Contractors who empty biogas digesters still send people in with shovels and lances to clear settled sand and straw. They need a tracked digester cleaning robot, steered from outside, that loosens the sediment and pumps it out over the tank's wall. It works under warm, corrosive liquor full of grit. The tank is ventilated and gas-tested first. The operator must see ahead and astern. Site crews service it with hand tools.

The maker is a general metalworking firm with sheet, tube, machining, welding and finishing shops. It has outside suppliers for castings, forgings, mouldings, heat treatment, gears, rubber, plastics, fluid power and electronics.

| Need | Target or limit |
|---|---|
| Output | 30 a year, to order |
| Selling price | 90,000 euros at most |
| Tank opening, hoses off | 1000 wide, 800 high |
| Length | 2200 mm at most |
| Mass, slung from four points | 500 kg at most |
| Mean ground pressure | 20 kPa at most |
| Travel | 1 to 15 m/min |
| Width cleared per pass | 750 mm at least |
| Pumping | 100 m³/h over a 10 m wall; line holds 2.5 bar |
| Solids passed | up to 40 mm |
| Liquor left behind | 70 mm deep at most |
| After a stop | pumps again without refilling |
| Discharge hose | buyer's 4 inch, for a 101.6 mm tail |
| Power | 22 kW, outside the tank |
| Voltage in the tank | 24 V at most |
| Electrics | IP68 |
| Sludge lifted with the front | 40 kg |
| Hose weight on the robot | 300 N from each of two bundles |
| Rope and hose pull | 1500 N at each of four points, rearward |

# The design

## What the tank asks for

The wall is 10 m high, and the atmosphere lifts water 10 m at best. A pump outside therefore can't suck the sludge over it, so the pump rides on the robot.

At 100 m³/h, 10 m of lift plus about 7 m of hose loss is 27.8 l/s × 9.81 × 17 m = 4.6 kW. At half efficiency the shaft needs about 9 kW. At 24 V that is nearly 400 A, so electric drive is out. Oil carries the power from a station outside, and only valves, lamps, cameras, sensors and their control board are electric: 5.75 A, or 138 W.

I plan on 410 kg. With 40 kg of sludge and 600 N of hose the floor carries 5.0 kN. Two belts, each 180 wide on an 864 wheelbase, give 0.311 m² and 16 kPa. Belts 130 wide would give 22 kPa and fail.

## Fitting it through the opening

Two augers of 280 diameter, wound opposite ways, feed a central snout. A motor beyond each drum's end would add 2 × 128 mm to the 830 mm scoop and make 1086 mm, too wide for the opening. The motors go inside the drums.

The pump stands upright between the tracks. From its suction flange to the end of its motor it measures 366 mm. Laid across, it would not fit between hull sides 356 apart, even before its elbow.

## One drive, used four times

A 25 mm motor shaft can't carry a track. At the recoil's stop and peak pull the sprocket sees 9 + 4 = 13 kN, and at a lever of 50 mm that shaft would reach 420 MPa. So a turned 316 housing holds two 32008 taper roller bearings and a hardened 420 hub. The outer bearing takes about 21 kN and bears 70. The same cartridge drives the augers, which makes 120 a year of one design; the price aim decides this.

- **Tracks.** 200 cm³ orbital motors give 300 N·m. On a pitch radius of 92 mm that is 3.3 kN a track, 6.5 kN in all. Even at a friction of 0.8 the floor holds only 4 kN, so the belts slip before the motors stall. 15 m/min needs 5.2 l/min a track.
- **Augers.** 100 cm³ motors give 190 N·m near standstill, or 1.36 kN at the flights' edge, and less at their top speed of 120 rpm.

## Keeping the belt on

In reverse the idler carries both strands, 2 × 3.27 = 6.5 kN. A die spring of 187 N/mm, pressed from 203 to 167, holds 6.7 kN. That leaves no room for the spring's tolerance, but the belts slip at about 2 kN a track, or 4 kN at the idler, so it stays still in work. It gives 12 mm to a stone, at 9 kN. Two M24 nuts draw the idler back 54 mm to free the belt for changing.

## Lifting the head

The head pivots on an axis through the middle of the suction bellows, so the bellows bends more than it stretches. Head and sludge, about 130 kg at 0.35 m, need 0.45 kN·m. A 40/25 ram pulls 766 mm² × 14 MPa = 10.7 kN. Its shortest lever, at full lift, is 203 mm, which gives 2.2 kN·m, of which I count on 1.95 after friction. The rest is for breaking out of settled sand. A load-holding valve keeps the head up, but that is no lock for anyone who reaches under. So two chains come with the robot, each rated for 5 kN and cut for full lift. With the stop pressed, they tie the 12 mm hole in each lift arm's fin to the slinging hole behind it. At a lever of 172 mm they hold the 0.45 kN·m with 1.3 kN each.

The lift arms are less than 20 mm deep where they pass over the scoop's top fold. Four 8 mm gussets, one under each lift arm and each of the augers' carrier arms, carry the load across it.

## Moving the sludge

The snout opens downward, 50 mm above the floor. Its screen has six openings of 40 × 40 and is the seat of a rubber foot flap, 10 thick, which keeps the pump full when it stops.

The impeller is 200 across and turns at 2200 rpm. Its rim runs at 23 m/s, which gives v²/2g = 27 m with the outlet shut. The 28 cm³ gear motor gives 64 N·m at 160 bar. At 115 bar that is 46 N·m, or 10.6 kW against the 9 needed. A double face seal in an oil chamber keeps grit from the bearings.

## Pieces at thirty a year

This volume pays for patterns but not for moulds or blanking dies. The volute and impeller, with their curved water ways, are sand-cast in grey and ductile iron with 1.5° of draft, then machined where they seal or run.

Nearly everything else is 316 stainless, for the liquor:

- Hull, head, cage and boom are laser-cut plate, folded where a fold saves a weld, then TIG welded. Hull sides are 8 thick and the pump's bed 10.
- Holes for the head's, the ram's and the idlers' pins are reamed in line after welding.
- Guard tubes are mandrel-bent and coped. The boom's tail guide is pressed from a laser-cut blank.
- Housings, rollers, idlers and pins are turned.
- Shims take up welding scatter at the cage's cheeks, the pivots and the rollers' axles.
- Sprockets, hubs and axles are 420, hardened against grit. Slide pads and thrust washers are acetal.
- Lamp and camera bodies are aluminium, which carries heat away.

Belts, springs, motors, ram, valves, bearings, seals, couplings, bellows, lamp and camera modules are bought.

## Hoses and cables

Five flat-face couplings take the oil. They differ in size or sex, so none can be swapped. They stand ahead of the boom's pivot and above its sweep. The boom swings 50° each way and leads the umbilical off behind. Both hose bundles are shackled to lugs on the cage, so their pull stays off the couplings.

Five proportional valves sit on one milled manifold behind the left panel. Cables plug into the lid of a sealed can. The two speed sensors share a five-pin plug that fits no other socket.

## Building and servicing

1. Weld hull, head, cage and boom.
2. Build the drive cartridges on the bench, then bolt them, the track frames and the stern to the hull.
3. Set the pump on its bed.
4. Pin on the head.
5. Lower the cage with its manifold and pin the ram.
6. Add couplings, can, lamps and cameras, and lay the hoses and cables.
7. Hook on the belts with the idlers drawn back, tension them and screw on the track plates.
8. Fit boom, roof and panels.

For a blocked pump, four M8 screws and a band clamp release the suction cover through the hull's floor, and the impeller follows once its M10 bolt is out. Meanwhile the robot stands on two trestles that come with it, and doesn't hang in slings. Each is 300 high, is rated for 500 kg, carries a whole belt and has a lip at both ends. That leaves 336 mm under the hull for the cover and its elbow, which are 182 high. A thinner shim above that cover's flange takes up vane wear.

## Check against the brief

- **Output:** to be tested; the processes chosen suit 30 a year.
- **Price:** not costed; bought parts and shop hours must be priced before release. The shared cartridge, laser-cut weldments and bought belts serve it.
- **Opening:** met, 874 wide over the screw heads and 682 high.
- **Length:** met, 1980.
- **Mass:** to be weighed. I plan on 410 kg, but the pieces may add up to about 450. Each track plate has two slinging holes of 28. If only two of the four carry 500 kg, each sees 2.5 kN, or 16 MPa beside the hole. How far slanting slings bend the 6 mm plate has to be worked out.
- **Ground pressure:** met, 16 kPa, or 17 at 450 kg.
- **Travel:** 15 m/min met on flow; the steady creep at 1 m/min is to be tested.
- **Cleared width:** missed in hard sediment. The scoop is 830 wide, but the middle 240 has no flights to loosen hard sediment. That leaves 830 − 240 = 590, so fixed teeth must break up the middle and leave gaps of over 40 for the solids, to be tested in packed sand.
- **Pumping:** to be tested, as are the flap, bellows and casing at 2.5 bar. With the outlet shut, 27 m of water is 2.65 bar, so the pump's top speed must come down or the line be proved higher.
- **Solids:** missed in part. The rear openings pass 40; under the open flap the front row passes about 23. The flap must hinge further forward in a longer snout; the room before the augers has to be worked out.
- **Liquor left:** to be tested. The screen is at 50, but at full flow its openings take 2.9 m/s, and 20 mm of cover drives only 0.6. Air will enter above 70, so the last layer needs a far slower flow or a larger screen.
- **Pumping after a stop:** to be tested. In less than 300 mm of liquor the first prime needs the discharge hose filled. After a gulp of air the pump must stop until the hose's column refills it.
- **Discharge hose:** met, a 101.6 tail.
- **Power:** to be tested. The oil carries 12.5 + 6.5 = 19 kW in normal work, before the losses of the umbilical and the station's pumps. Those may take 3 kW; if the umbilical's length makes them more, the controller's limit must drop. With the pump at 160 bar the sum would be 24 kW. So the station reports the pump's pressure, and above 115 bar the controller cuts the manifold's flow to keep the sum at 19 kW. At 160 bar that leaves 7 l/min for augers and tracks.
- **Voltage:** met, 24 V.
- **IP68:** to be tested.
- **Sight:** one lamp and one camera look each way; to be tested in a tank.
- **Liquor and grit:** life to be tested. The bare aluminium bodies, beside stainless bolts, need a coating.
- **Hand tools:** missed for bearings and recoil springs, which need a press, so spares must come as whole drives, forks, rollers and pump bearing housings.
- **Sludge lifted:** met, 0.45 of 1.95 kN·m at full lift.
- **Hose weight:** met; the boom's underside sees about 38 MPa and the discharge riser about 2, against a yield of about 205.
- **Pulls:** met. The ring bolts are rated at 2.3 kN each. Towing gear asks a margin of 1.5 against a yield of about 205 MPa. A stern plate 8 thick would miss it: its weakest section, at the fairlead, would see 1500 N × 97 mm / 853 mm³ = 171 MPa. So the plate is 10 thick and sees 1500 N × 97 mm / 1333 mm³ = 109 MPa. The cage's posts see at most 1500 N × 245 mm / 3420 mm³ = 107 MPa.

Other trade-offs: both tracks at full speed leave 17.6 of the manifold's 28 l/min, so the augers drop to 88 rpm. The drives have no friction brakes; centred valves hold them. Motors leak, so each track needs a mechanical parking lock against creeping on a ramp. Between the drive's collar and the belt's guide teeth only 9 mm is free for a pin into the sprocket, so the lock's place has to be worked out. The electrics are not certified for explosive gas. Stirred sediment frees methane after the gas test, so they must be types certified for the tank's gas zone, at a higher price.

Open points, not yet in the model that follows:

- **Holding up its release:** pricing, slanting slings' load, the pump's top speed or the line's proof, electrics, parking locks, snout, middle teeth and the aluminium's coating.
- **Supplied loose:** the two chains and two trestles.

design.py (build123d, millimetres) builds the pieces and their assembly, and ends with product, the parts list, where each made piece names the folder of its shop programs. Its other words: bodies: what moves as one, the first standing still; joins: how the copies of a body hold; joints: a tree, each at 0 in the pose drawn; stops: copies that meet at the end of a range; loops: pins that close a linkage; couples: gears, screws, belts and cables; rolls: how it runs on the floor; springs: their two ends; cables: drawn only; order: each copy with the way it comes from, and how far; show: about six seconds of the product at work; along: threaded on before the wire is fixed; limbs: a latch, tab or flap that bends as part of its piece; yearly: how many are made in a year; spec: the ratings, loads, sizes and flows of such a product; drives: what moves each axis; tools: tool points with their payload. Part 1 of 5:

FILE: design.py
"""Tracked digester cleaning robot. x runs to the rear, the robot's left side is -y, the floor is z = 0."""
import math
from functools import cache

from build123d import *


SIDES = (-1, 1)  # left, right
TUBE_WALL = 3
LEAD = 1  # lead-in chamfer
EDGE_BREAK, FINGER_HOLE = 0.3, 14  # brushed onto the cut edges that a hand meets, in holes from that size too
O_RING, PILOT_RING, SQUEEZE = 3, 2, 0.2  # cords
PIN_PLAY, END_PLAY = 0.05, 0.8
PRESS, SEAT_PLAY, FLOAT = 0.012, 0.015, 0.3  # k5 on a bearing's shaft, H7 in its housing, end float of the pair
SHIM_T, PLUG_THREAD = 2, 11
BAR_THREAD, POST_THREAD, PIN_THREAD, STALK_THREAD, PIVOT_THREAD, MODULE_THREAD, GLAND_THREAD, LID_THREAD, PORT_THREAD = 20, 22, 18, 11, 16, 7, 11, 8, 14  # depths

# Metric fasteners, by thread diameter
PITCH = {3: 0.5, 4: 0.7, 5: 0.8, 6: 1, 8: 1.25, 10: 1.5, 12: 1.75, 16: 2}
CORE = {3: 2.5, 4: 3.3, 5: 4.2, 6: 5, 8: 6.8, 10: 8.5, 12: 10.2, 16: 14}
CLEAR = {3: 3.4, 4: 4.5, 5: 5.5, 6: 6.6, 8: 9, 10: 11, 12: 13.5, 16: 17.5}
SOCKET_HEAD = {3: (5.5, 2.5), 4: (7, 3), 5: (8.5, 4), 6: (10, 5), 8: (13, 6), 10: (16, 8), 12: (18, 10)}  # head, key
HEX_HEAD = {6: (10, 4), 8: (13, 5.3), 10: (16, 6.4), 12: (18, 7.5)}  # across flats, height
BUTTON_HEAD = {4: (7.6, 2.2, 2.5), 6: (10.5, 3.3, 4)}  # head, height, key
LOCK_NUT = {6: (10, 5.2, 7), 8: (13, 6.8, 9.2), 10: (16, 8.4, 11.4), 12: (18, 10.8, 14.4)}  # across flats, hexagon, height
CIRCLIP = {25: (23.9, 1.2, 1.3), 40: (37.5, 1.75, 1.85), 72: (75, 2.5, 2.65)}  # DIN 471 and 472: groove, ring, slot
BUSH = {20: (23, 16.5, 30, 1.5), 25: (28, 16.5, 35, 1.5), 30: (34, 26, 42, 2)}  # outside, length, flange, its thickness
LIP_SEAL = {20: (35, 7), 25: (40, 7), 50: (72, 8)}  # DIN 3760: outside, width
G14, G12, G34, UNF78 = (13.2, 1.337), (21, 1.814), (26.4, 1.814), (22.2, 1.814)  # port threads: diameter, pitch
M24F, M16F, M12F, M10F = (24, 2), (16, 1.5), (12, 1.5), (10, 1)
STUD = {G14: 12, G12: 14, G34: 16}  # ISO 1179
HOSE, PUMP_HOSE, OIL_PIPE, CORD, SENSOR_LEAD, CORES = 13, 24, 12, 6, 4, 3  # outside diameters
HOSE_BORE, RESTRICTOR = {HOSE: 6, PUMP_HOSE: 16, OIL_PIPE: 9}, 0.8  # the ram's two restrictors pass 1.3 l/min as it lifts
ADAPTER_L, REGULATOR_L, SWIVEL_THREAD, SWIVEL_L = 20, 50, 10, 36
BANJO_RISE, BANJO_NECK = 20, 40
SOCKET_H, PLUG_D, PLUG_L, PLUG_GRIP, SENSOR_L, SENSOR_THREAD = 28, 20, 44, 16, 34, 12  # wet-mate connectors and speed sensors

# Tracks: rubber, 180 x 64 x 36
TRACK_Y, TRACK_W, TRACK_PITCH, TRACK_LINKS, TEETH = 325, 180, 64, 36, 9
WHEEL_R, CARCASS, LUG_H = 84, 20, 14
AXLE_Z = WHEEL_R + CARCASS + LUG_H
SPROCKET_X = 460
WHEELBASE = TRACK_PITCH * (TRACK_LINKS - TEETH) / 2
IDLER_X = SPROCKET_X - WHEELBASE
GUIDE_GAP, GUIDE_W, GUIDE_H = 26, 14, 20
SPROCKET_T, TOOTH_H = 20, 13
ROLLER_D, ROLLER_W, ROLLER_WAIST, ROLLER_AXLE = 76, 98, 32, 20
ROLLERS_X, TOP_ROLLER_X = (-225, -10, 157, 324), 22  # clear of the fork when it is drawn back, and of the spring's seat
ROLLERS = [*((x, AXLE_Z - WHEEL_R + ROLLER_D / 2) for x in ROLLERS_X), (TOP_ROLLER_X, AXLE_Z + WHEEL_R - ROLLER_D / 2)]
RAIL_GAP, RAIL_T = 104, 8
ROLLER_SHIM_T = 1  # at both ends of an axle; shims of 0.5 to 1.5 are picked to suit the welded rails' gap
ROLLER_AXLE_L, ROLLER_WASHER_D = RAIL_GAP - 2 * ROLLER_SHIM_T, 44
POST_D, POSTS_X, POSTS_Z = 25, (-169, 244), (72, 169)
POSTS = [(x, z) for x in POSTS_X for z in POSTS_Z]
IDLER_W, IDLER_RIM, IDLER_HUB, IDLER_AXLE = 80, 22, 56, 25
SEAL_RECESS, WHEEL_WASHER_T = 9, 1.5  # at both ends of rollers and idlers
IDLER_HOLE, IDLER_PCD = 24, 108
YOKE_GAP, YOKE_H, YOKE_HEEL, YOKE_REACH, YOKE_BACK = 84, 44, 28, 90, 12  # the fork narrows to its heel, which passes over the first roller
SPRING_D, SPRING_BORE, SPRING_FITTED, RECOIL = 50, 25, 167, 12  # 203 free at 187 N/mm: 6.7 kN as fitted, over twice the track's pull, and 9 kN at the stop
SPRING_GUIDE, TENSION_ROD, TENSION_ROD_L = 24, 12, 310
SLEEVE_NOSE, SLEEVE_FLANGE, SLEEVE_RELIEF, SLEEVE_TAIL, ADJUSTER_AF, ADJUSTER_T = 25, 8, 4, 106, 36, 12  # the tensioner moves the whole spring pack
ADJUST = 54  # the idler draws back so far, which frees 108 of belt; its guide teeth pass over the idler from 32 on
SPRING_X = IDLER_X + YOKE_REACH + YOKE_BACK
SLEEVE_X = SPRING_X + SPRING_FITTED
SEAT_X = SLEEVE_X + SLEEVE_FLANGE + ADJUST + ADJUSTER_T
PLATE_Y, PLATE_T, PLATE_R, PLATE_Z = 419, 6, 101, 120
EARS_X, EAR_Z, EAR_R, EAR_HOLE = (-337, 349), 254, 27, 28
PLATE_HOLES = [(-240, 158), (-113, 107), (22, 160), (165, 107), (280, 158), (305, 52)]
SLIDES_X, SLIDE_T, SLIDE_BOLTS = (-326, 360), 20, [(-28, 165), (28, 165), (0, 122)]

# Hull
HULL_Y, HULL_T, HULL_Z0, HULL_Z1, HULL_X1 = 186, 8, 36, 253, 546
HULL_IN = HULL_Y - HULL_T
FLOOR_X0, FLOOR_T = -470, 5
BULKHEADS_X, BULKHEAD_T = (-26, 310), 6
STERN_T, STERN_Y, STERN_BOLTS_Z, STRIP_T = 10, 151, (72, 114, 156), 10
STRIP_RELIEF, STRIP_RELIEF_L = 8, 50  # keeps the strip and its weld off the drive's rearmost screw
EYE_Y, EYE_Z, FAIRLEAD_Z, FAIRLEAD_D = 54, 130, 94, 44
NOTCH_Y, STERN_RIB_T, STERN_RIB_H, STERN_RIB_Z = 15, 6, 10, (21, 76)
BAR_X, BAR_Z, BAR_D, BAR_LUG_Y, BAR_LUG_Z = 556, 213, 30, 96, 118
CHEEK_T, CHEEK_Z1, CHEEK_X1, CHEEK_BOLTS = 6, 279, 591, [(x, 237) for x in (-440, -400, -360, -90, 240)]
CHEEK_Y = HULL_Y + SHIM_T  # shims take up what the two weldments differ by
DECK_X0, DECK_T, DECK_LIP, DECK_FOLD = 116, 5, 44, 10
DECK_Z = HULL_Z1 + DECK_T
DECK_DRAIN = (270, 130)  # a slot behind each guard post
RIBS_X, RIB_T, RIB_H = (122, 250), 8, 40  # under the boom's bracket

# Drive cartridge, shared by tracks and augers
DRIVE_FLANGE, DRIVE_FLANGE_T, DRIVE_PCD, DRIVE_SPIGOT, DRIVE_SPIGOT_L, DRIVE_BARREL, DRIVE_L = 164, 12, 147, 130, 10, 86, 116
DRIVE_BEARING, DRIVE_CUP, DRIVE_BEARINGS_Z = (40, 68, 19), 14.5, (9, 76)  # taper rollers 32008, back to back: the outer takes 21 kN at the recoil's stop and peak pull, and bears 70
DRIVE_SHOULDER, DRIVE_SEAL, DRIVE_PLUG_Z, HUB_SHIM = 61, 50, 50, (40, 50, 1)
DRIVE_SEALS_Z = DRIVE_BEARINGS_Z[1] + DRIVE_BEARING[2] + 1 + LIP_SEAL[DRIVE_SEAL][1]  # back to back: one keeps the oil in, one the sludge out
SHROUD_D, SHROUD_BACK, LABYRINTH = 110, 8, 1.5  # a collar round the hub's flange, packed with grease
HUB_FLANGE, HUB_FLANGE_T, HUB_PCD, HUB_SPIGOT, HUB_START, HUB_SOCKET = 100, 10, 80, 56, 2, 48
HUB_KEYWAY, HUB_RELIEF, SPACER_D = (HUB_START, HUB_SOCKET - 5), 39.5, 46
HUB_FACE = TRACK_Y - SPROCKET_T / 2 - HULL_Y
SAE_PILOT, SAE_PILOT_L, SAE_BOLTS, SAE_FLANGE_T = 82.55, 7, 106.4, 12  # SAE A two-bolt flange
ORBITAL_BOLT, GEAR_MOTOR_BOLT = 12, 10  # orbital motors are sold with holes of 13.5, gear motors with the 11 of SAE J744
PILOT_GROOVE, PILOT_GROOVE_Z = SAE_PILOT + 2 * PILOT_RING * (1 - SQUEEZE), (2, 4.8)
MOTOR_D, MOTOR_SHAFT, MOTOR_SHAFT_L, TRACK_MOTOR_L, AUGER_MOTOR_L, PORT_SPAN = 88, 25, 55, 152, 128, 36
KEY = {25: (8, 3.3), 20: (6, 2.8)}  # DIN 6885: width, depth in the hub

# Head
AUGER_X, AUGER_Z, HEAD_Y = -828, 145, 415
DRUM_D, DRUM_Y0, DRUM_Y1, WEB_T = 194, 54, 422, 10
FLUSH_HOLE, FLUSH_PCD = 26, 136  # the drum is hosed out through its web
FLIGHT_W, FLIGHT_T, FLIGHT_PITCH, FLIGHT_TURNS = 43, 6, 160, 1.85
FLIGHT_Y = 122  # the flights end 65 or more short of the carrier's legs and the runner, so that solids to 40 drop clear
FLIGHT_R, FLIGHT_PHASE = (DRUM_D + FLIGHT_W) / 2, 344
HOOD_R, HOOD_T, HOOD_ANGLES = 190, 3, (32, 125)
SCOOP_X, SCOOP_Z0, SCOOP_Z1, SCOOP_T, SCOOP_TOP, SCOOP_LIP = -557, 6, 232, 4, 107, 122
SKID_T, SKID_Z, SKID_BOLTS = 6, 0.5, [(-642, 22), (-612, 22)]
RUNNER_L, RUNNER_TOE, RUNNER_LEG = 60, (22, 10), 44  # between the flights, which it keeps off the floor
PIVOT_X, PIVOT_Z, PIVOT_D, PIVOT_BOSS, PIVOT_BOSS_L = -481, 105, 25, 44, 30  # amid the bellows' folds
PIVOT_COLLAR, PIVOT_SHIMS, SHIM_RING = 50, 3, (25, 35, 1)
ARM_T, ARM_Y, HINGE_Y, CARRIER_Y = 8, 202, 154, 40
CARRIER_D, CARRIER_RING_T, HOSE_EXIT = 168, 12, 55
TIE_D, TIES = 20, [(81, angle) for angle in (135, 235, 335)]  # radius and angle about the auger
SCREEN_T, SCREEN_GAP, SCREEN_BAR = 8, 40, 6
MOUTH_Z = SCOOP_Z0 + SCOOP_T + SCREEN_GAP  # the snout opens downward, as low as lets the largest solids in under it
WALL_X, SNOUT_L, SNOUT_Y, SNOUT_Z1, SNOUT_SLOPE = SCOOP_X - SCOOP_T, 107, 75, 156, 56  # inside sizes
GUSSET_L, GUSSET_TOE, GUSSET_FOOT, GUSSET_SNIPE = 95, 10, 30, 10
GUSSETS_Y = (CARRIER_Y, ARM_Y)  # one under each arm; the inner two stand on the snout's roof
FRAME_T, FRAME_L, FRAME_Y, FRAME_BACK = 6, 121, 97, 6
FLAP_T, FLAP_SQUEEZE, FLAP_SLIT, FLAP_HOLE, FLAP_LIFT = 10, 1, 7.5, 7.5, 50  # the foot valve: a tongue in the screen's gasket, which the flow lifts; shut, it bridges the screen's openings under the hose's column
FLAP_LAP, FLAP_CORNER = 4.5, 1.5  # the tongue's free edges lie on the screen beyond its openings
FLAP_Y = 3 * SCREEN_GAP / 2 + SCREEN_BAR + FLAP_LAP
FLAP_Z = MOUTH_Z + SCREEN_T
FRAME_Z = FLAP_Z + FLAP_T - FLAP_SQUEEZE
SNOUT_Z0, SNOUT_X0 = FRAME_Z + FRAME_T, WALL_X - SNOUT_L
SCREEN_X1 = WALL_X - FRAME_BACK - FLAP_SLIT - FLAP_LAP  # the openings' rear edge
SCREEN_BOLTS = [(WALL_X - 12 - 48 * k, s * (FRAME_Y - 8)) for s in SIDES for k in range(3)]
ROD_PIN, BASE_PIN = (-655, 268), (-398, 560)
RAM_BORE, RAM_ROD, RAM_TUBE, RAM_STROKE, RAM_CLOSED, RAM_PIN, RAM_EYE, RAM_EYE_W, RAM_PORTS, RAM_PORT_Z = 40, 25, 50, 120, 290, 25, 42, 40, (105, 145), 50
PIN_BOSS, PIN_BOSS_L = 38, CARRIER_Y - RAM_EYE_W / 2 - 1
RAM_LENGTH = math.dist(ROD_PIN, BASE_PIN)

# Submersible pump. In less than 300 of liquor it is primed by filling the discharge hose, against the foot flap; after a gulp of air it is stopped, and the hose's column fills it again.
# Heights of its stack.
PUMP_X, PIPE_D, ELBOW_R, INLET_L, SPIGOT_L = -285, 101.6, 100, 52, 32
BEAD_H, BEAD_L, FOLDS, FOLD_H = 1.5, 6, 7, 7  # the bellows' folds hold 134 of wall, and full lift takes 109
BED_X0, BED_T = -455, 10
BED_Z = PIVOT_Z + ELBOW_R + BED_T
VOLUTE_H, VOLUTE_WALL, VOLUTE_FLOOR, BOLT_LAND, DRAFT = 82, 10, 20, 16, 1.5
SCROLL, OUTLET, CUTWATER = (0, -2, 140), (190, 0, 48), (149, 60, -20)  # circles of the water way, 40 or more from the vanes: x, y, radius
VOLUTE_RECESS = (16, 6)  # under each bolt boss, for the milling fixture's screws
SUCTION_BORE, SUCTION_PLAY, SUCTION_FLANGE, SUCTION_PCD, SUCTION_THREAD, SUCTION_RING_Z = 204, 0.25, 252, 230, 13, 7  # cover and impeller come out downward
WEAR_T, WEAR_EYE, WEAR_PCD, WEAR_THREAD, VANE_GAP, GASKET_T, COVER_T, COVER_SPOT, COVER_THREAD = 6, 108, 150, 12, 1, 1.5, 15, 0.6, 9.5
IMPELLER_D, SHROUD_T, VANE_H, VANE_T, VANES, IMPELLER_HUB, IMPELLER_HUB_L = 200, 10, 43, 10, 3, 44, 28  # passes solids to 40
BALANCE_HOLE, BALANCE_PCD = 12, 74  # they ease the thrust and the seal, and let gas out from behind the shroud
RETAINER_D, RETAINER_T, LOCK_WASHER_T = 32, 5, 2.2
CASING_GASKET_T, STOP_WASHER = 2, (10.5, 18, 1.6)  # as cut; the screws draw it down onto the washers
IMPELLER_Z = BED_Z + VOLUTE_FLOOR + VANE_GAP + VANE_H + SHROUD_T
COVER_Z = BED_Z + VOLUTE_H + STOP_WASHER[2]
SEAL_PLATE_Z, SEAL_PLATE_T, SEAL_PLATE_RISE = COVER_Z + COVER_T - COVER_SPOT, 5, 10
PUMP_Z = SEAL_PLATE_Z + SEAL_PLATE_T
PUMP_FLANGE, PUMP_FLANGE_T, PUMP_PCD, PUMP_SPIGOT, PUMP_BELLY, PUMP_WAIST, PUMP_TOP, PUMP_TOP_T, PUMP_L = 160, 12, 146, 80, 104, 90, 130, 24, 138
THRUST_BEARING, RADIAL_BEARING, PUMP_BEARINGS_Z, PUMP_SHAFT_TOP, PUMP_SOCKET = (35, 72, 27), (35, 72, 17), (50, 108), 127, 36
FACE_SEAL_D, FACE_SEAL_L, FACE_SEAL_Z, SEAT_L, SEAT_POCKET, SEAL_LAND = 50, 58, -15, 9, 5, 34.95  # a double seal in an oil chamber
OIL_ROOF = FACE_SEAL_Z + FACE_SEAL_L - SEAT_POCKET
OIL_PLUGS_Z, OIL_WAY = (19, OIL_ROOF + 2), 16  # drain and level: the oil stands over the upper faces
GEAR_MOTOR_SHAFT, GEAR_MOTOR_PORT, CASE_DRAIN = 20, 65, 100
PUMP_GROOVE = PUMP_SPIGOT - 2 * O_RING * (1 - SQUEEZE)
RISER_X = PUMP_X + OUTLET[0]
STUB_ANGLE, RISER_Z, STUB_L, COUPLING_L, COUPLING_HEX, COUPLING_HEX_L = 45, 475, 138, 105, 114, 30
RISER_L = RISER_Z - COVER_Z - COVER_T

# Guard cage
GUARD_D, GUARD_R, GUARD_Y, GUARD_Z, GUARD_X0, GUARD_X1 = 42.4, 70, 163, 585, -330, 228
WING_Y, WING_X, WING_CORNER = 262, -520, 100
WING_Z = CHEEK_Z1 + GUARD_D / 2
COPE_D, COPE_BACK = 42.5, 12
BRACE_Z, BRACE_WALL = 510, 5
TAB_W, TAB_L, TAB_T, TAB_HOLE = 30, 34, 6, 22
PANEL_T, PANEL_Z0, PANEL_FOLD, PANEL_LEAN, PANEL_SLOPE = 2, 323, 462, 39, 132
PANEL_FOOT, PANEL_WAIST, PANEL_TOP = (-385, 78), (-255, 103), (-198, 115)  # front and rear x
PANEL_SCREWS = ((-320, 60), (-170, 72))  # x of the lower and of the upper pair
ROOF_T, ROOF_Y, ROOF_X0, ROOF_X1, ROOF_SCREWS_X = 3, 140, -375, 160, (-230, 130)
ROOF_Z = GUARD_Z + 1
SADDLE_R, SADDLE_Z, SADDLE_L, SADDLE_Y = 55, 555, 58, 78
SADDLE_SCREWS = [(ROOF_X1 - SADDLE_L / 2 + x, s * SADDLE_Y) for x in (-17, 17) for s in SIDES]
ROPE_LUG_T, ROPE_EYE = 12, (281, 503)
SHELF_T = 8
SHELF_Z = CHEEK_Z1 + SHELF_T

# Lamps and cameras; z runs from the back of a pod to its window
POD_D, POD_L, POD_PIVOT, POD_GLAND, POD_NOSE, POD_NOSE_L, CAMERA_BACK = 128, 108, 65, 24, 105, 15, 36
POD_BORE, POD_SEAT, POD_CHAMBER, POD_FLOOR, POD_PCD = 88, 28, 56, 10, 72
CAP_D, CAP_T, CAP_SPIGOT, CAP_PCD, CAP_THREAD = 136, 12, 10, 100, 10  # a camera's back
FIN_ROOT, FIN_T, FINS = 108, 5, 24
WINDOW_D, WINDOW_T, WINDOW_OPENING, BEZEL_D, BEZEL_L, BEZEL_LIP = 100, 8, 90, 142, 30, 6
CAMERA_LIP, BEZEL_SEAM, BEZEL_SCREW_Z = 3, (17, 18.5), 7
YOKE_T, YOKE_W, YOKE_SPAN, YOKE_ARM, YOKE_CORNER, SPACER_L = 5, 30, 69, 88, 34, 6
REAR_POD_X, REAR_POD_Z, POD_TAB_T, FRONT_POD_Z, STALK_D, STALK_L, STALK_YAW = 236, 530, 10, 526, 25, 44, 70

# Valves and electronics.
BLOCK_X0, BLOCK_L, BLOCK_Y, BLOCK_W, BLOCK_H = -175, 260, -205, 70, 92
STATIONS_X = [25 + 42 * k for k in range(6)]  # two augers, ram, supply, two tracks
SUPPLY_X, VALVES_X = STATIONS_X[3], STATIONS_X[:3] + STATIONS_X[4:]
CAVITY = [(20.5, 22.2), (19.05, 38.1), (17.48, 54), (15.88, 63.5)]  # steps of the size 10 four-way cavity: diameter, depth
MOUTH_D, MOUTH_ANGLE, STEP_ANGLE, VALVE_RING = 23.9, 15, 20, (19.2, 2.46)  # its ISO 11926 O-ring seat, the lead-in to each seal's bore
SUPPLY_THREAD, CORE_EXTRA, WORK_WAY, SUPPLY_WAY, TANK_WAY = 17, 4, 6.3, 12, 15.5
PORT_B, PORT_P, PORT_A, PORT_T, GALLERY_D = 18.3, 34.1, 50, 75, 14.5  # below the block's top
GALLERIES = ((-20, PORT_P), (0, PORT_T))  # y and depth: pressure runs behind the cavities, with a cross hole into each, the tank gallery under their noses
BLOCK_BOLTS = [((STATIONS_X[k] + STATIONS_X[k + 1]) / 2, 24) for k in (0, 1, 3, 4)]
CAN_X, CAN_Y, CAN_BASE, CAN_TUBE, CAN_FLANGE, CAN_FLANGE_T, CAN_PCD = 149, -188, 14, 126, 120, 10, 110
CAN_RING = 24  # its neck keeps the weld away from the lid's seat
LID_T, LID_SPIGOT, SOCKET_PCD = 8, 10, 68
CAN_BOLTS = [(-26, -23), (26, -23)]
LID_Z = SHELF_Z + CAN_BASE + CAN_TUBE + CAN_RING
BOARD_W, BOARD_L, BOARD_T, BOARD_RISE, CARRIER_T, STANDOFF_L = 80, 110, 1.6, 66, 3, 5
BOARD_HOLES = [(x, y) for x in (-35, 35) for y in (-50, 50)]
SOCKETS = {"J1": (-10, 29), "J2": (0, -45), "J3": (-22, 43), "J4": (-9, 43), "J5": (6, 43), "J6": (21, 43), "J7": (27, 20)}  # umbilical, valves, two lamps, two cameras, speed sensors
EARTH_SCREW, TERMINAL_T, TERMINAL_L = (-16, -4), 0.8, 18

# Hose boom
BOOM_X, BOOM_W, BOOM_H, BOOM_T, BOOM_Z, BOOM_KINK, BOOM_RISE, BOOM_L, BOOM_SWING = 215, 50, 54, 4, 340, 312, 17.5, 395, 50  # further round, the first clamp meets the guard posts
BOOM_PIN, BOOM_BOSS, BRACKET_T, BRACKET_X, BRACKET_W, BRACKET_GAP, BRACKET_WALL = 30, 56, 8, -95, 80, 77, 4
BRACKET_Z = DECK_Z + BRACKET_T
BOOM_END_PLAY = 1  # more than the welded bracket's gap can close by
PEG_D, PEG_R, KEEPER_T, KEEPER_X = 20, 48, 4, -45
PEG_L = BOOM_H + 12
CLAMP_R, CLAMP_T, CLAMP_L, CLAMP_Y, CLAMP_BOLT_Y, CLAMP_BOLTS, CLAMP_X = 53, 3, 138, 80, 70, (-54, 0, 54), 230  # they close on the umbilical's five oil hoses, and squeeze its rubber sleeves from 112 to 106
TAIL_R = 100

# The umbilical's oil couplings face the clamps from ahead of the boom's pivot and above its sweep, so that the hoses only bend as it swings.
COUPLING_T, COUPLING_W, COUPLING_H, COUPLING_ARM_T = 36, 140, 100, 10
COUPLING_X, COUPLING_Z = BLOCK_X0 + SUPPLY_X + BANJO_RISE, BRACKET_Z + BRACKET_GAP + BRACKET_T + COUPLING_ARM_T
OIL_LINES = [(-50, 27, G12), (0, 27, G12), (-28, 75, G34), (28, 75, G34), (50, 27, G14)]  # y, height and thread: the valves' pressure and tank, the pump's, its case drain
BANJO_ANGLES = (225, 225, 135, 45, 0)  # the way that each line leaves, from y toward z
COUPLING_BOLTS, ARM_BOLTS = ([(x, s * 25) for s in SIDES] for x in (COUPLING_T / 2, -72))

UP, DOWN, FORE, AFT, LEFT, RIGHT = (0, 0, 1), (0, 0, -1), (-1, 0, 0), (1, 0, 0), (0, -1, 0), (0, 1, 0)
BASE = (Align.CENTER, Align.CENTER, Align.MIN)
HUNG = (Align.CENTER, Align.CENTER, Align.MAX)


# ---------------------------------------------------------------- outlines and places

def polar(radius, angle, centre=(0, 0)):
    return centre[0] + radius * math.cos(math.radians(angle)), centre[1] + radius * math.sin(math.radians(angle))


def ring_of(pcd, count, start=0):
    return [polar(pcd / 2, start + 360 * k / count) for k in range(count)]


def wrapped(*circles):
    """The face inside a taut line that runs anticlockwise round circles (x, y, radius); a negative radius is a hollow, none a corner."""
    circles = [(Vector(c[0], c[1]), c[2] if len(c) > 2 else 0) for c in circles]
    normals = []
    for (a, ra), (b, rb) in zip(circles, circles[1:] + circles[:1]):
        normals.append(math.atan2((b - a).Y, (b - a).X) - math.acos((ra - rb) / (b - a).length))
    touch = lambda k, angle: circles[k][0] + Vector(math.cos(angle), math.sin(angle)) * circles[k][1]
    edges = []
    for k, (_, radius) in enumerate(circles):
        before, after = normals[k - 1], normals[k]
        if radius:
            turn = (after - before) % math.tau - (math.tau if radius < 0 else 0)
            edges.append(Edge.make_three_point_arc(touch(k, before), touch(k, before + turn / 2), touch(k, after)))
        edges.append(Edge.make_line(touch(k, after), touch((k + 1) % len(circles), after)))
    return Face(Wire(edges))


def bent(points, radii, closed=False):
    """Edges through points, each corner rounded with its radius."""
    points, edges, ends = [Vector(*p) for p in points], [], []
    for k, p in enumerate(points):
        if not radii[k]:
            ends.append((p, p, None))
            continue
        back, on = (points[k - 1] - p).normalized(), (points[(k + 1) % len(points)] - p).normalized()
        half = math.radians(back.get_angle(on)) / 2
        start, end = p + back * (radii[k] / math.tan(half)), p + on * (radii[k] / math.tan(half))
        ends.append((start, end, Edge.make_three_point_arc(start, p + (back + on).normalized() * (radii[k] / math.sin(half) - radii[k]), end)))
    for k, (_, end, arc) in enumerate(ends):
        edges += [arc] * bool(arc)
        if closed or k + 1 < len(ends):
            edges.append(Edge.make_line(end, ends[(k + 1) % len(ends)][0]))
    return Wire(edges)


def outline(*corners):
    """The face inside corners (x, y) or (x, y, radius)."""
    face = Face(bent([c[:2] for c in corners], [c[2] if len(c) > 2 else 0 for c in corners], closed=True))
    return face if face.normal_at().Z > 0 else -face


def mirrored(*corners):
    return outline(*corners, *((-c[0], *c[1:]) for c in reversed(corners)))


def strip(thickness, *corners):
    """The section of a bent sheet, from its middle line (x, y, inside radius)."""
    points = [Vector(*c[:2]) for c in corners]
    lefts = [Vector(0, 0, 1).cross(b - a).normalized() for a, b in zip(points, points[1:])]
    flanks = []
    for side in SIDES:
        flank = []
        for p, c, before, after in zip(points, corners, lefts[:1] + lefts, lefts + lefts[-1:]):
            q = p + (before + after) * (side * thickness / 2 / (1 + before.dot(after)))
            flank.append((q.X, q.Y, c[2] + thickness * (side * before.cross(after).Z < 0) if len(c) > 2 else 0))
        flanks += flank[::side]
    return outline(*flanks)


def holes(diameter, *centres):
    with Locations(*centres):
        Circle(diameter / 2, mode=Mode.SUBTRACT)


def bored(diameter, depth):
    Cylinder(diameter / 2, depth, align=HUNG, mode=Mode.SUBTRACT)


def tapped(size, depth):
    bored(size, depth)
    bored(CORE[size], depth + 3 * PITCH[size])


def break_edges(sheet, thickness, size, fold=()):
    """Chamfers the cut edges on both faces of the sheet or tube that is being built; a size of 0 leaves the blank as it is cut."""
    if size:
        normals = {edge: [] for edge in sheet.edges() if edge not in fold and abs(edge.length - thickness) > 0.01 and not (edge.is_closed and round(2 * edge.radius, 2) < FINGER_HOLE)}
        for face in sheet.faces():
            for edge in normals.keys() & face.edges():
                normals[edge].append(face.normal_at(edge @ 0.5))
        chamfer([edge for edge, pair in normals.items() if abs(pair[0].dot(pair[-1])) < 0.1], size)


def plug_hole(depth):
    bored(M10F[0], PLUG_THREAD)
    bored(M10F[0] - M10F[1], depth)


def ring_groove(spigot, near, far, play=PIN_PLAY):
    """Corners of an O-ring's groove in a spigot."""
    floor = spigot - 2 * O_RING * (1 - SQUEEZE)
    return [(spigot - play, near), (floor, near), (floor, far), (spigot - play, far)]


def turned(*corners):
    """A half section in the XZ plane, from corners (diameter, z) or (diameter, z, chamfer)."""
    points, out = [Vector(c[0] / 2, c[1]) for c in corners], []
    for k, (p, c) in enumerate(zip(points, corners)):
        out += [p + (points[(k + step) % len(points)] - p).normalized() * c[2] for step in (-1, 1)] if len(c) > 2 else [p]
    return Face(Wire.make_polygon([(p.X, 0, p.Y) for p in out]))


def pilot_bore(face, way):
    """Corners of a motor's pilot bore with its O-ring groove, from the mouth at z = face inward."""
    near, far = (face + way * z for z in PILOT_GROOVE_Z)
    return [(SAE_PILOT, face, 0.5), (SAE_PILOT, near), (PILOT_GROOVE, near), (PILOT_GROOVE, far), (SAE_PILOT, far), (SAE_PILOT, face + way * SAE_PILOT_L)]


def keyway(shaft, z0, z1):
    width, depth = KEY[shaft]
    with Locations((0, 0, z0)):
        Box(shaft / 2 + depth, width, z1 - z0, align=(Align.MIN, Align.CENTER, Align.MIN), mode=Mode.SUBTRACT)


def along(at, way, across=None):
    """A place whose z points along way."""
    return Location(Plane(origin=at, z_dir=way, x_dir=across))


def flank(side, inner, thickness, x=0, z=0, centre=0):
    """The place of an upright plate that is drawn in x and z and stands that far to one side of centre."""
    return Location((x, centre + (inner + thickness if side > 0 else -inner), z), (90, 0, 0))


def athwart(x, y=0, z=0):
    """The place of a plate that is drawn in y and z, its front face at x."""
    return along((x, y, z), AFT, RIGHT)


def outward(side, x, y, z):
    return along((x, side * y, z), (0, side, 0), AFT)


def inward(side, x, y, z):
    return along((x, side * y, z), (0, -side, 0), AFT)


FLIP = Rot(180, 0, 0)
CLIP_PLAY = END_PLAY + 0.05


# ---------------------------------------------------------------- standard parts

def hexagon(across_flats, z0, z1):
    return Solid.extrude(Face(Wire.make_polygon([(*p, z0) for p in ring_of(across_flats / math.cos(math.pi / 6), 6)])), (0, 0, z1 - z0))


@cache
def make_cap_screw(size, length):
    head, key = SOCKET_HEAD[size]
    with BuildPart() as screw:
        revolve(turned((0, -length), (size, -length, 0.1 * size), (size, 0), (head, 0), (head, size, 0.1 * size), (0, size)), Axis.Z)
        add(hexagon(key, 0.45 * size, size), mode=Mode.SUBTRACT)
    return screw.part


@cache
def make_hex_bolt(size, length):
    flats, height = HEX_HEAD[size]
    with BuildPart() as bolt:
        add(hexagon(flats, 0, height))
        revolve(turned((0, 0), (1.2 * flats, 0), (1.2 * flats, height, 0.1 * flats), (0, height)), Axis.Z, mode=Mode.INTERSECT)
        revolve(turned((0, -length), (size, -length, 0.6), (size, 0), (0, 0)), Axis.Z)
    return bolt.part


@cache
def make_button_screw(size, length):
    head, height, key = BUTTON_HEAD[size]
    with BuildPart() as screw:
        revolve(turned((0, -length), (size, -length, 0.1 * size), (size, 0), (head, 0), (head, 0.15 * height), (0.86 * head, 0.55 * height), (head / 2, height), (0, height)), Axis.Z)
        add(hexagon(key, 0.36 * height, height), mode=Mode.SUBTRACT)
    return screw.part


@cache
def make_sunk_screw():
    with BuildPart() as screw:  # M6 x 16
        revolve(turned((0, -16), (6, -16, 0.6), (6, -3.72), (13.44, 0), (0, 0)), Axis.Z)
        add(hexagon(4, -2.5, 0), mode=Mode.SUBTRACT)
    return screw.part


@cache
def make_lock_nut(size):
    flats, body, height = LOCK_NUT[size]
    with BuildPart() as nut:
        add(hexagon(flats, 0, body))
        Cylinder(0.47 * flats, height, align=BASE)
        Hole(size / 2)
    return nut.part


@cache
def make_adjuster_nut():
    with BuildPart() as nut:
        add(hexagon(ADJUSTER_AF, 0, ADJUSTER_T))
        Hole(M24F[0] / 2)
    return nut.part


@cache
def make_sleeve(bore, outside, length):
    with BuildPart() as sleeve:
        with BuildSketch():
            Circle(outside / 2)
            holes(bore, (0, 0))
        extrude(amount=length)
    return sleeve.part


@cache
def make_circlip(size):
    groove, thickness, _ = CIRCLIP[size]
    width = 0.1 * size + 0.5
    with BuildPart() as clip:
        with BuildSketch():
            Circle(groove / 2 + width * (groove < size))
            Circle(groove / 2 - 0.7 * width * (groove > size), mode=Mode.SUBTRACT)
            Rectangle(0.15 * size, size, align=(Align.CENTER, Align.MAX), mode=Mode.SUBTRACT)
        extrude(amount=thickness)
    return clip.part


@cache
def make_bush(bore):
    outside, length, flange, thick = BUSH[bore]
    with BuildPart() as bush:
        revolve(turned((bore, thick - length), (outside, thick - length, 0.7), (outside, 0), (flange, 0), (flange, thick), (bore, thick, 0.4)), Axis.Z)
    return bush.part


def ball_row(bore, outside, width, play=0):
    """Corners of the raceway between a bearing's rings."""
    land = bore + 0.32 * (outside - bore) + play
    return [(land, 0.3 * width + play), (land - 2, 0.4 * width + play), (land - 2, 0.6 * width - play), (land, 0.7 * width - play)]


@cache
def make_inner_ring(bore, outside, width):
    race = ball_row(bore, outside, width)
    with BuildPart() as ring:
        revolve(turned((bore, 0, 0.5), (race[0][0], 0), *race, (race[0][0], width), (bore, width, 0.5)), Axis.Z)
    return ring.part


@cache
def make_outer_ring(bore, outside, width):
    balls, rim = ball_row(bore, outside, width, 0.1), outside - 0.32 * (outside - bore)
    with BuildPart() as ring:  # with its balls and seals
        revolve(turned((balls[0][0], 0.5), (rim, 0.5), (rim, 0), (outside, 0, 0.5), (outside, width, 0.5), (rim, width), (rim, width - 0.5), (balls[0][0], width - 0.5), *reversed(balls)), Axis.Z)
    return ring.part


def roller_track(outside, z):
    """The diameter on which a taper bearing's rollers meet its cup, that far from the cone's back."""
    return outside - 0.4 * z, z


@cache
def make_cone(bore, outside, width):
    with BuildPart() as cone:  # with its rollers and cage; its back is on z = 0
        revolve(turned((bore, 0, 0.5), (bore + 16, 0), (bore + 16, 2), roller_track(outside - 2.1, 2), roller_track(outside - 2.1, width - 2), (bore + 9, width - 2), (bore + 9, width), (bore, width, 0.5)), Axis.Z)
    return cone.part


@cache
def make_cup(outside, width, length):
    with BuildPart() as cup:
        revolve(turned(roller_track(outside - 2, width - length), (outside, width - length, 0.3), (outside, width, 0.5), roller_track(outside - 2, width)), Axis.Z)
    return cup.part


@cache
def make_shaft_seal(bore):
    (outside, width), lip = LIP_SEAL[bore], bore - 0.3
    with BuildPart() as seal:  # its back is on z = 0, and it holds pressure from the open side
        revolve(turned((lip, 0.3), (bore + 4, 0), (outside, 0, 0.7), (outside, width, 0.7), (outside - 6, width), (outside - 6, 2.2), (bore + 6, 2.2), (bore + 6, width - 0.5),
                       (bore + 3, width - 0.5), (lip, 0.72 * width), (bore + 3, 2), (lip, 0.9)), Axis.Z)
    return seal.part


@cache
def make_o_ring(inside, cord=O_RING):
    with BuildPart() as ring:  # as it lies in its groove; the mating piece squeezes it
        Torus((inside + cord) / 2, cord / 2)
    return ring.part


@cache
def make_eye_bolt():
    with BuildPart() as eye:  # M10, ring 58 outside
        with Locations(Location((0, 0, 31), (90, 0, 0))):
            Torus(25, 4)
        revolve(turned((0, -25), (10, -25, 0.6), (10, 0), (22, 0), (22, 3), (12, 8), (0, 8)), Axis.Z)
    return eye.part


def stud(thread):
    """Corners of a fitting's stud, below its port's face."""
    return [(0, -STUD[thread]), (thread[0], -STUD[thread], 0.6), (thread[0], 0)]


@cache
def make_hose_end(thread, hose):
    with BuildPart() as end:
        add(hexagon(round(thread[0] + 6), 0, 7))
        revolve(turned(*stud(thread), (hose + 4, 7), (hose + 4, 28, 1), (0, 28)), Axis.Z)
        Hole(HOSE_BORE[hose] / 2)
    return end.part


@cache
def make_adapter(thread, bore, length=ADAPTER_L):
    with BuildPart() as adapter:  # to a G1/4 swivel nut
        add(hexagon(round(thread[0] + 6), 0, length - STUD[G14]))
        revolve(turned(*stud(thread), (G14[0], 0), (G14[0], length, 0.6), (0, length)), Axis.Z)
        Hole(bore / 2)
    return adapter.part


@cache
def make_swivel_end():
    with BuildPart() as end:  # the nut turns on the hose's nipple
        add(hexagon(19, 0, 16))
        revolve(turned((0, 0), (11, 0), (11, 18), (HOSE + 4, 18), (HOSE + 4, SWIVEL_L, 1), (0, SWIVEL_L)), Axis.Z)
        Cylinder(G14[0] / 2, SWIVEL_THREAD, align=BASE, mode=Mode.SUBTRACT)
        Hole(HOSE_BORE[HOSE] / 2)
    return end.part


@cache
def make_pipe_coupling():
    with BuildPart() as coupling:  # with its nut; the pipe drops in between two flat faces
        add([hexagon(27, 0, 8), hexagon(24, 12, 28)])
        revolve(turned(*stud(G12), (G12[0], 12), (0, 12)), Axis.Z)
        Hole(HOSE_BORE[OIL_PIPE] / 2)
    return coupling.part


@cache
def make_hose_elbow(thread, hose):
    body = thread[0] + 9
    with BuildPart() as elbow:  # banjo; the hose or pipe leaves along x
        revolve(turned(*stud(thread), (body, 0), (body, 36, 1), (0, 36)), Axis.Z)
        with Locations(along((0, 0, BANJO_RISE), AFT)):
            Cylinder(hose / 2 + 2, BANJO_NECK, align=BASE)
            Cylinder(HOSE_BORE[hose] / 2, BANJO_NECK, align=BASE, mode=Mode.SUBTRACT)
        with Locations((0, 0, 29)):
            bored(HOSE_BORE[hose] + 1, 29 + STUD[thread])
    return elbow.part


@cache
def make_quick_coupling(thread, socket=False):
    flats, nose = round(thread[0] + 6), round(thread[0] + 3.5)
    front = [(nose, 16), (nose, 22), (nose + 9, 22, 1), (nose + 9, 60, 1), (0, 60)] if socket else [(nose, 16), (nose, 34), (nose - 2.5, 36), (nose - 2.5, 39), (nose, 41), (nose, 50, 1), (0, 50)]
    with BuildPart() as coupling:  # ISO 16028, flat-faced
        add(hexagon(flats, 0, 16))
        revolve(turned(*stud(thread), *front), Axis.Z)
        with Locations((0, 0, 44)):
            bored(nose / 2, 44 + STUD[thread])
    return coupling.part


@cache
def make_port_plug(size, length, collar):
    with BuildPart() as plug:
        revolve(turned((0, -length), (size, -length, 0.6), (size, 0), (collar, 0), (collar, 3, 0.5), (0, 3)), Axis.Z)
        add(hexagon(size / 2, -2, 3), mode=Mode.SUBTRACT)
    return plug.part


@cache
def make_oil_plug():
    with BuildPart() as plug:  # taper thread, flush with its face
        revolve(turned((0, -8.5), (M10F[0], -8.5, 0.6), (M10F[0], -0.5), (0, -0.5)), Axis.Z)
        add(hexagon(5, -4.5, 0), mode=Mode.SUBTRACT)
    return plug.part


@cache
def make_ring_terminal():
    with BuildPart() as terminal:
        extrude(wrapped((0, 0, 4.25), (8, -1.7), (8, 1.7)), TERMINAL_T, UP)
        with Locations(along((7, 0, 2.4), AFT)):
            Cylinder(2.4, TERMINAL_L - 7, align=BASE)
        Hole(2.15)
    return terminal.part


@cache
def make_gland():
    with BuildPart() as gland:
        add(hexagon(15, 0, 3.5))
        revolve(turned((0, -8), (M12F[0], -8), (M12F[0], 5.5), (16.7, 5.5), (16.7, 22, 2.5), (0, 22)), Axis.Z)
        Hole(3.1)
    return gland.part


@cache
def make_socket(pins):
    with BuildPart() as socket:  # keyed wet-mate bulkhead connector
        add(hexagon(17, 0, 8))
        revolve(turned((0, -LID_T - LID_SPIGOT), (M12F[0], -LID_T - LID_SPIGOT), (M12F[0], 0), (M16F[0], 8), (M16F[0], SOCKET_H, 0.5), (0, SOCKET_H)), Axis.Z)
        with Locations(*((*p, SOCKET_H) for p in ring_of(10, pins + 1)[:pins])):
            bored(1.6, 10)
    return socket.part


@cache
def make_cable_plug():
    with BuildPart() as plug:  # with its locking sleeve
        revolve(turned((M16F[0], 0), (PLUG_D, 0, 0.5), (PLUG_D, PLUG_GRIP + 8, LEAD), (14, PLUG_GRIP + 8), (CORD + 3, PLUG_L), (0, PLUG_L), (0, PLUG_GRIP), (M16F[0], PLUG_GRIP)), Axis.Z)
    return plug.part


@cache
def make_speed_sensor():
    with BuildPart() as sensor:
        add(hexagon(17, 0, 8))
        revolve(turned((0, -SENSOR_THREAD), (M12F[0], -SENSOR_THREAD, 0.6), (M12F[0], 0), (14, 8), (14, SENSOR_L - 10), (8, SENSOR_L), (0, SENSOR_L)), Axis.Z)
    return sensor.part


def sae_flange():
    return wrapped((0, -SAE_BOLTS / 2, 11), (0, 0, MOTOR_D / 2 + 1), (0, SAE_BOLTS / 2, 11), (0, 0, MOTOR_D / 2 + 1))


def motor_front(shaft, bolt):
    extrude(sae_flange(), SAE_FLANGE_T, DOWN)
    Cylinder(SAE_PILOT / 2 - 0.03, SAE_PILOT_L - 1, align=BASE)
    with Locations((0, -SAE_BOLTS / 2, 0), (0, SAE_BOLTS / 2, 0)):
        bored(CLEAR[bolt], SAE_FLANGE_T)
    with Locations((0, 0, SAE_PILOT_L)):
        bored(shaft + 0.06, 37)
    with Locations((0, 0, -9.9)):
        bored(shaft + 8.06, 20.1)


TRACK_PORTS = [along((-54, y, -50), FORE) for y in (-PORT_SPAN / 2, PORT_SPAN / 2)]
AUGER_PORTS = [along((0, y, -AUGER_MOTOR_L), DOWN, AFT) for y in (-PORT_SPAN / 2, PORT_SPAN / 2)]
PUMP_PORTS = [along((50 * s, 0, -GEAR_MOTOR_PORT), (s, 0, 0), RIGHT) for s in SIDES]
SENSOR_PORT = along((2 - MOTOR_D / 2, 0, 25 - TRACK_MOTOR_L), FORE)
DRAIN_PORT = along((0, 41, -CASE_DRAIN), RIGHT)


@cache
def make_orbital_motor(length, side_ports):
    with BuildPart() as case:
        Cylinder(41, length - 50, align=HUNG)
        with Locations((0, 0, 50 - length)):
            Cylinder(MOTOR_D / 2, 50, align=HUNG)
        if side_ports:
            with Locations((-27, 0, -50)):
                Box(54, 68, 40)
            with Locations(SENSOR_PORT):
                Cylinder(11, 3, align=BASE, mode=Mode.SUBTRACT)
                bored(M12F[0], PORT_THREAD)
        motor_front(MOTOR_SHAFT, ORBITAL_BOLT)
        with Locations(*(TRACK_PORTS if side_ports else AUGER_PORTS)):
            bored(G12[0], 16)
    return case.part


@cache
def make_gear_motor():
    with BuildPart() as case:
        with BuildSketch():
            RectangleRounded(100, 82, 22)
        extrude(amount=-115)
        motor_front(GEAR_MOTOR_SHAFT, GEAR_MOTOR_BOLT)
        with Locations(*PUMP_PORTS):
            bored(G34[0], STUD[G34] + 2)
        with Locations(DRAIN_PORT):
            bored(G14[0], PORT_THREAD)
    return case.part


@cache
def make_motor_shaft(diameter, length):
    width, depth = KEY[diameter]
    with BuildPart() as shaft:  # with its key
        revolve(turned((0, -29.9), (diameter + 8, -29.9), (diameter + 8, -10), (diameter - 0.02, -10), (diameter - 0.02, length, LEAD), (0, length)), Axis.Z)
        with BuildSketch(Plane(origin=(0, 0, 0.65 * length), x_dir=UP, z_dir=AFT)):
            SlotOverall(0.56 * length, width - 0.02)
        extrude(amount=diameter / 2 + depth - 0.3)
    return shaft.part


def ram_eye(x, way):
    with Locations(Location((x, 0, 0), (90, 0, 0))):
        Cylinder(RAM_EYE / 2, RAM_EYE_W)
    with Locations((x + way * 12, 0, 0)):
        Box(24, RAM_ROD, 32)
    with Locations(Location((x, 0, 0), (90, 0, 0))):
        Cylinder(RAM_PIN / 2 + 0.1, RAM_EYE_W, mode=Mode.SUBTRACT)


@cache
def make_ram_barrel():
    with BuildPart() as barrel:
        with Locations(along((24, 0, 0), AFT)):
            Cylinder(RAM_TUBE / 2, RAM_STROKE + 110, align=BASE)
        chamfer(barrel.edges().filter_by(GeomType.CIRCLE), 2)
        with Locations((sum(RAM_PORTS) / 2, 0, RAM_PORT_Z)):
            Box(76, 32, 32, align=HUNG)  # load-holding valve
        with Locations(*((x, 0, RAM_PORT_Z) for x in RAM_PORTS)):
            bored(G14[0], PORT_THREAD)
        with Locations(along((42, 0, 0), AFT)):
            Cylinder(RAM_BORE / 2, RAM_STROKE + 32, align=BASE, mode=Mode.SUBTRACT)
            Cylinder(RAM_ROD / 2 + 0.05, RAM_STROKE + 100, align=BASE, mode=Mode.SUBTRACT)
        ram_eye(0, 1)
    return barrel.part


@cache
def make_ram_rod():
    with BuildPart() as rod:
        with Locations(along((42, 0, 0), AFT)):
            Cylinder(RAM_BORE / 2 - 0.05, 32, align=BASE)
            Cylinder(RAM_ROD / 2, RAM_CLOSED - 64, align=BASE)
        ram_eye(RAM_CLOSED, -1)
    return rod.part


@cache
def make_cartridge_valve():
    lands = [corner for (d, _), top in zip(CAVITY[3:0:-1], (57, 41, 25)) for corner in ((d - 3, -top - 5), (d - 0.03, -top - 5), (d - 0.03, -top), (d - 3, -top))]  # a seal each, with necks at the ports
    with BuildPart() as valve:
        revolve(turned((0, -62), *lands[1:], (16, -11), (UNF78[0], -11), (UNF78[0], -3), (VALVE_RING[0], -3), (VALVE_RING[0], 0),
                       (20, 0), (20, 10), (38, 10, 2), (38, 54, 2), (26, 54), (26, 57), (38, 57, 2), (38, 101, 2), (18, 101), (18, 110, 1), (0, 110)), Axis.Z)
        add(hexagon(27, 0, 8))
        with Locations((0, 22, 79)):
            Box(16, 14, 20)  # the coils' socket
    return valve.part


@cache
def make_seal_seat():
    with BuildPart() as seat:
        revolve(turned((36, -SEAT_L), (FACE_SEAL_D, -SEAT_L), (FACE_SEAL_D, 0, LEAD), (36, 0)), Axis.Z)
    return seat.part


@cache
def make_seal_head():
    length = FACE_SEAL_L - 2 * SEAT_L
    with BuildPart() as head:  # two faces on their bellows, pressed apart by one spring, as fitted
        revolve(turned((SEAL_LAND, 0, 0.5), (49, 0), (49, 11), (46, 11), (46, length - 11), (49, length - 11), (49, length), (SEAL_LAND, length, 0.5)), Axis.Z)
    return head.part


@cache
def make_key():
    with BuildPart() as key:
        with BuildSketch():
            SlotOverall(KEY_L, KEY[MOTOR_SHAFT][0])
        extrude(amount=7)
    return key.part

@cache
def make_weld_elbow():
    with BuildPart() as elbow:
        with BuildSketch():
            Circle(PIPE_D / 2)
            holes(PIPE_D - 2 * TUBE_WALL, (0, 0))
        revolve(axis=Axis((-ELBOW_R, 0, 0), RIGHT), revolution_arc=90)
    return elbow.part


BELLOWS_X0, BELLOWS_X1 = SCOOP_X + 2, PUMP_X - ELBOW_R - INLET_L + 30


@cache
def make_bellows():
    length, bore = BELLOWS_X1 - BELLOWS_X0, PIPE_D - 1  # the cuffs stretch over their pipes
    folds = [(2 * FOLD_H * (k % 2), 34 + (length - 68) * k / 2 / FOLDS) for k in range(2 * FOLDS + 1)]
    cuff = [(4, 0), (4, 4.9), (0, 4.9), (0, 23.1), (4 + 2 * BEAD_H, 23.1), (4 + 2 * BEAD_H, 29), (0, 33)]  # a rib each side of the clamp, the inner one over the bead
    hollow = [(0, 0), *((2 * BEAD_H * rise, 30 - BEAD_L + z) for rise, z in ((0, 0), (1, BEAD_H), (1, BEAD_L - BEAD_H), (0, BEAD_L)))]  # for the pipe's bead
    skin, lining = ([*end, *folds, *((d, length - z) for d, z in reversed(end))] for end in (cuff, hollow))
    with BuildPart() as bellows:
        revolve(turned(*((PIPE_D + 8 + d, z) for d, z in skin), *((bore + d, z) for d, z in reversed(lining))), Axis.Z)
    return bellows.part


@cache
def make_band_clamp():
    with BuildPart() as clamp:
        Cylinder(PIPE_D / 2 + 5, 18)
        with Locations((PIPE_D / 2 + 9, 0, 0)):
            Box(12, 34, 18)  # bolt and trunnions
        Hole(PIPE_D / 2 + 4)
    return clamp.part


@cache
def make_pod_insert(camera):
    with BuildPart() as insert:
        Cylinder(POD_BORE / 2 - 2, 3, align=BASE)
        if camera:
            with Locations((0, 0, -20)):
                Box(32, 32, 20, align=BASE)
            Cylinder(9, 24, align=BASE)
        else:
            with Locations((0, 0, 3), *((*p, 3) for p in ring_of(42, 6, 30))):
                Cone(5, 10, 14, align=BASE)  # reflectors
        with Locations(*ring_of(POD_PCD, 2)):
            Hole(CLEAR[3] / 2)
    return insert.part


@cache
def make_window():
    with BuildPart() as window:
        Cylinder(WINDOW_D / 2, WINDOW_T, align=BASE)
    return window.part


@cache
def make_tension_rod():
    with BuildPart() as rod:
        revolve(turned((0, -TENSION_ROD_L), (TENSION_ROD, -TENSION_ROD_L, 0.6), (TENSION_ROD, 0), (0, 0)), Axis.Z)
    return rod.part


@cache
def make_standoff():
    with BuildPart() as standoff:
        Cylinder(2.1, CARRIER_T + STANDOFF_L, align=BASE)
        Hole(1.5)
    return standoff.part


def track_station(run):
    """The place on the track's inner face, y outward, that far along the pitch line from the sprocket's lowest point."""
    wrap = TRACK_PITCH * TEETH / 2
    half, run = divmod(run % (TRACK_PITCH * TRACK_LINKS), wrap + WHEELBASE)
    return Pos(-WHEELBASE * half, 0) * Rot(0, 0, 180 * half + 180 + 180 * min(run / wrap, 1)) * Pos(-max(run - wrap, 0), WHEEL_R)


@cache
def make_track():
    stations = [TRACK_PITCH * (k + 0.25) for k in range(TRACK_LINKS)]
    with BuildPart() as lug:
        for height, lead, trail, inner in ((CARCASS - 2, 17, 17, 8), (CARCASS + LUG_H, 8, 8, 20)):
            with BuildSketch(Plane(origin=(0, height, 0), x_dir=AFT, z_dir=LEFT)):
                Polygon((-lead, TRACK_W / 2), (-lead - 6, inner + 10), (trail + 2, inner), (trail, TRACK_W / 2), align=None)
        loft(ruled=True)
    with BuildPart() as guide:
        with BuildSketch(Plane.XY.offset(GUIDE_GAP / 2)):
            Polygon((-8, -GUIDE_H), (8, -GUIDE_H), (16, 3), (-16, 3), align=None)
        extrude(amount=GUIDE_W)
    with BuildPart() as pocket:
        with BuildSketch():
            Polygon((-19, -4), (19, -4), (11, TOOTH_H + 2), (-11, TOOTH_H + 2), align=None)
        extrude(amount=GUIDE_GAP / 2 - 1, both=True)
    with BuildPart() as track:
        with BuildSketch():
            with Locations((-WHEELBASE / 2, 0)):
                SlotCenterToCenter(WHEELBASE, 2 * (WHEEL_R + CARCASS))
                SlotCenterToCenter(WHEELBASE, 2 * WHEEL_R, mode=Mode.SUBTRACT)
        extrude(amount=TRACK_W / 2, both=True)
        add([*(track_station(s) * lug.part for s in stations), *(track_station(s + TRACK_PITCH / 2) * Rot(0, 180, 0) * lug.part for s in stations),
             *(track_station(s + TRACK_PITCH / 2) * Rot(0, turn, 0) * guide.part for s in stations for turn in (0, 180))])
        add([track_station(s) * pocket.part for s in stations], mode=Mode.SUBTRACT)
        with Locations((-WHEELBASE / 2, 0)):
            Box(2 * WHEELBASE, 2 * AXLE_Z, 2 * TRACK_W, mode=Mode.INTERSECT)
    return track.part


# ---------------------------------------------------------------- pieces that several groups share

def tube(diameter, length):
    with BuildPart() as piece:
        with BuildSketch():
            Circle(diameter / 2)
            holes(diameter - 2 * TUBE_WALL, (0, 0))
        extrude(amount=length)
    return piece.part


def headed_pin(size, grip):
    """Head below z = 0, circlip groove just past the grip."""
    groove, _, slot = CIRCLIP[size]
    d, z = size - PIN_PLAY, grip + END_PLAY
    with BuildPart() as pin:
        revolve(turned((0, -5), (size + 8, -5, LEAD), (size + 8, 0), (d, 0), (d, z), (groove, z), (groove, z + slot), (d, z + slot), (d, z + 5, LEAD), (0, z + 5)), Axis.Z)
    return pin.part


def tapped_bar(diameter, length, size, depth, ends=2):
    with BuildPart() as bar:
        revolve(turned((0, 0), (diameter, 0, LEAD), (diameter, length, LEAD), (0, length)), Axis.Z)
        with Locations(*[Pos(0, 0, length), FLIP][:ends]):
            tapped(size, depth)
    return bar.part


def beaded_pipe(length):
    bead, bore = PIPE_D + 2 * BEAD_H, PIPE_D - 2 * TUBE_WALL
    with BuildPart() as pipe:  # the bead keeps the bellows' cuff on
        revolve(turned((bore, 0, 0.5), (PIPE_D, 0, 0.5), (PIPE_D, length - BEAD_L), (bead, length - BEAD_L + BEAD_H), (bead, length, BEAD_H), (bore, length, 0.5)), Axis.Z)
    return pipe.part


def boss_section(bore, outside, length, lead=0.5):
    return turned((bore, 0, lead), (outside, 0, 0.5), (outside, length, 0.5), (bore, length, lead))


def boss(bore, outside, length):
    with BuildPart() as piece:
        revolve(boss_section(bore, outside, length), Axis.Z)
    return piece.part


# ---------------------------------------------------------------- hull

@cache
def make_hull_side(edge=EDGE_BREAK):
    with BuildPart() as side:
        with BuildSketch():
            add(wrapped((PIVOT_X, PIVOT_Z, 32), (FLOOR_X0 - 10, HULL_Z0), (HULL_X1, HULL_Z0), (HULL_X1, 186), (534, 198), (534, HULL_Z1), (-476, HULL_Z1)))
            holes(PIVOT_BOSS + 0.3, (PIVOT_X, PIVOT_Z))
            holes(CLEAR[12], *POSTS)
            holes(8, *CHEEK_BOLTS)
            with Locations((SPROCKET_X, AXLE_Z)):
                holes(DRIVE_SPIGOT + 0.3, (0, 0))
                holes(8, *ring_of(DRIVE_PCD, 6))
        extrude(amount=HULL_T)
        break_edges(side, HULL_T, edge)
    return side.part


@cache
def make_hull_floor(edge=EDGE_BREAK):
    with BuildPart() as floor:
        with BuildSketch():
            add(outline((FLOOR_X0, -HULL_IN), (HULL_X1, -HULL_IN), (HULL_X1, HULL_IN), (FLOOR_X0, HULL_IN)))
            holes(50, *((x, y) for x in (-140, 140, 420) for y in (-90, 90)))  # drains
            holes(SUCTION_FLANGE + 10, (PUMP_X, 0))  # the way out for the suction cover and its pipe
            with Locations((PUMP_X - ELBOW_R, 0)):
                RectangleRounded(2 * INLET_L + 12, PIPE_D + 14, 10, mode=Mode.SUBTRACT)
        extrude(amount=FLOOR_T)
        break_edges(floor, FLOOR_T, edge)
    return floor.part


@cache
def make_bulkhead():
    with BuildPart() as bulkhead:
        with BuildSketch():
            add(mirrored((HULL_IN - 12, HULL_Z0 + FLOOR_T), (HULL_IN, HULL_Z0 + FLOOR_T + 12), (HULL_IN, BED_Z - BED_T)))
            with Locations((0, 123)):
                RectangleRounded(280, 104, 30, mode=Mode.SUBTRACT)
        extrude(amount=BULKHEAD_T)
    return bulkhead.part


@cache
def make_pump_bed():
    rear = BULKHEADS_X[0] + BULKHEAD_T + 6 - PUMP_X
    with BuildPart() as bed:
        with BuildSketch():
            add(outline((BED_X0 - PUMP_X, -HULL_IN), (rear, -HULL_IN), (rear, HULL_IN), (BED_X0 - PUMP_X, HULL_IN)))
            holes(SUCTION_FLANGE + 4, (0, 0))
            holes(10, *VOLUTE_BOLTS)
            holes(60, (190, -125), (190, 125))
        extrude(amount=BED_T)
    return bed.part


@cache
def make_inlet_pipe():
    return beaded_pipe(INLET_L)


def pivot_boss_section(bore, lead=0.5):
    shoulder = (PIVOT_BOSS_L + HULL_T) / 2  # against the hull's outer face
    return turned((bore, 0, lead), (PIVOT_BOSS, 0, 0.5), (PIVOT_BOSS, shoulder), (PIVOT_COLLAR, shoulder), (PIVOT_COLLAR, PIVOT_BOSS_L, 0.5), (bore, PIVOT_BOSS_L, lead))


@cache
def make_pivot_boss():
    with BuildPart() as piece:
        revolve(pivot_boss_section(BUSH[PIVOT_D][0]), Axis.Z)
    return piece.part
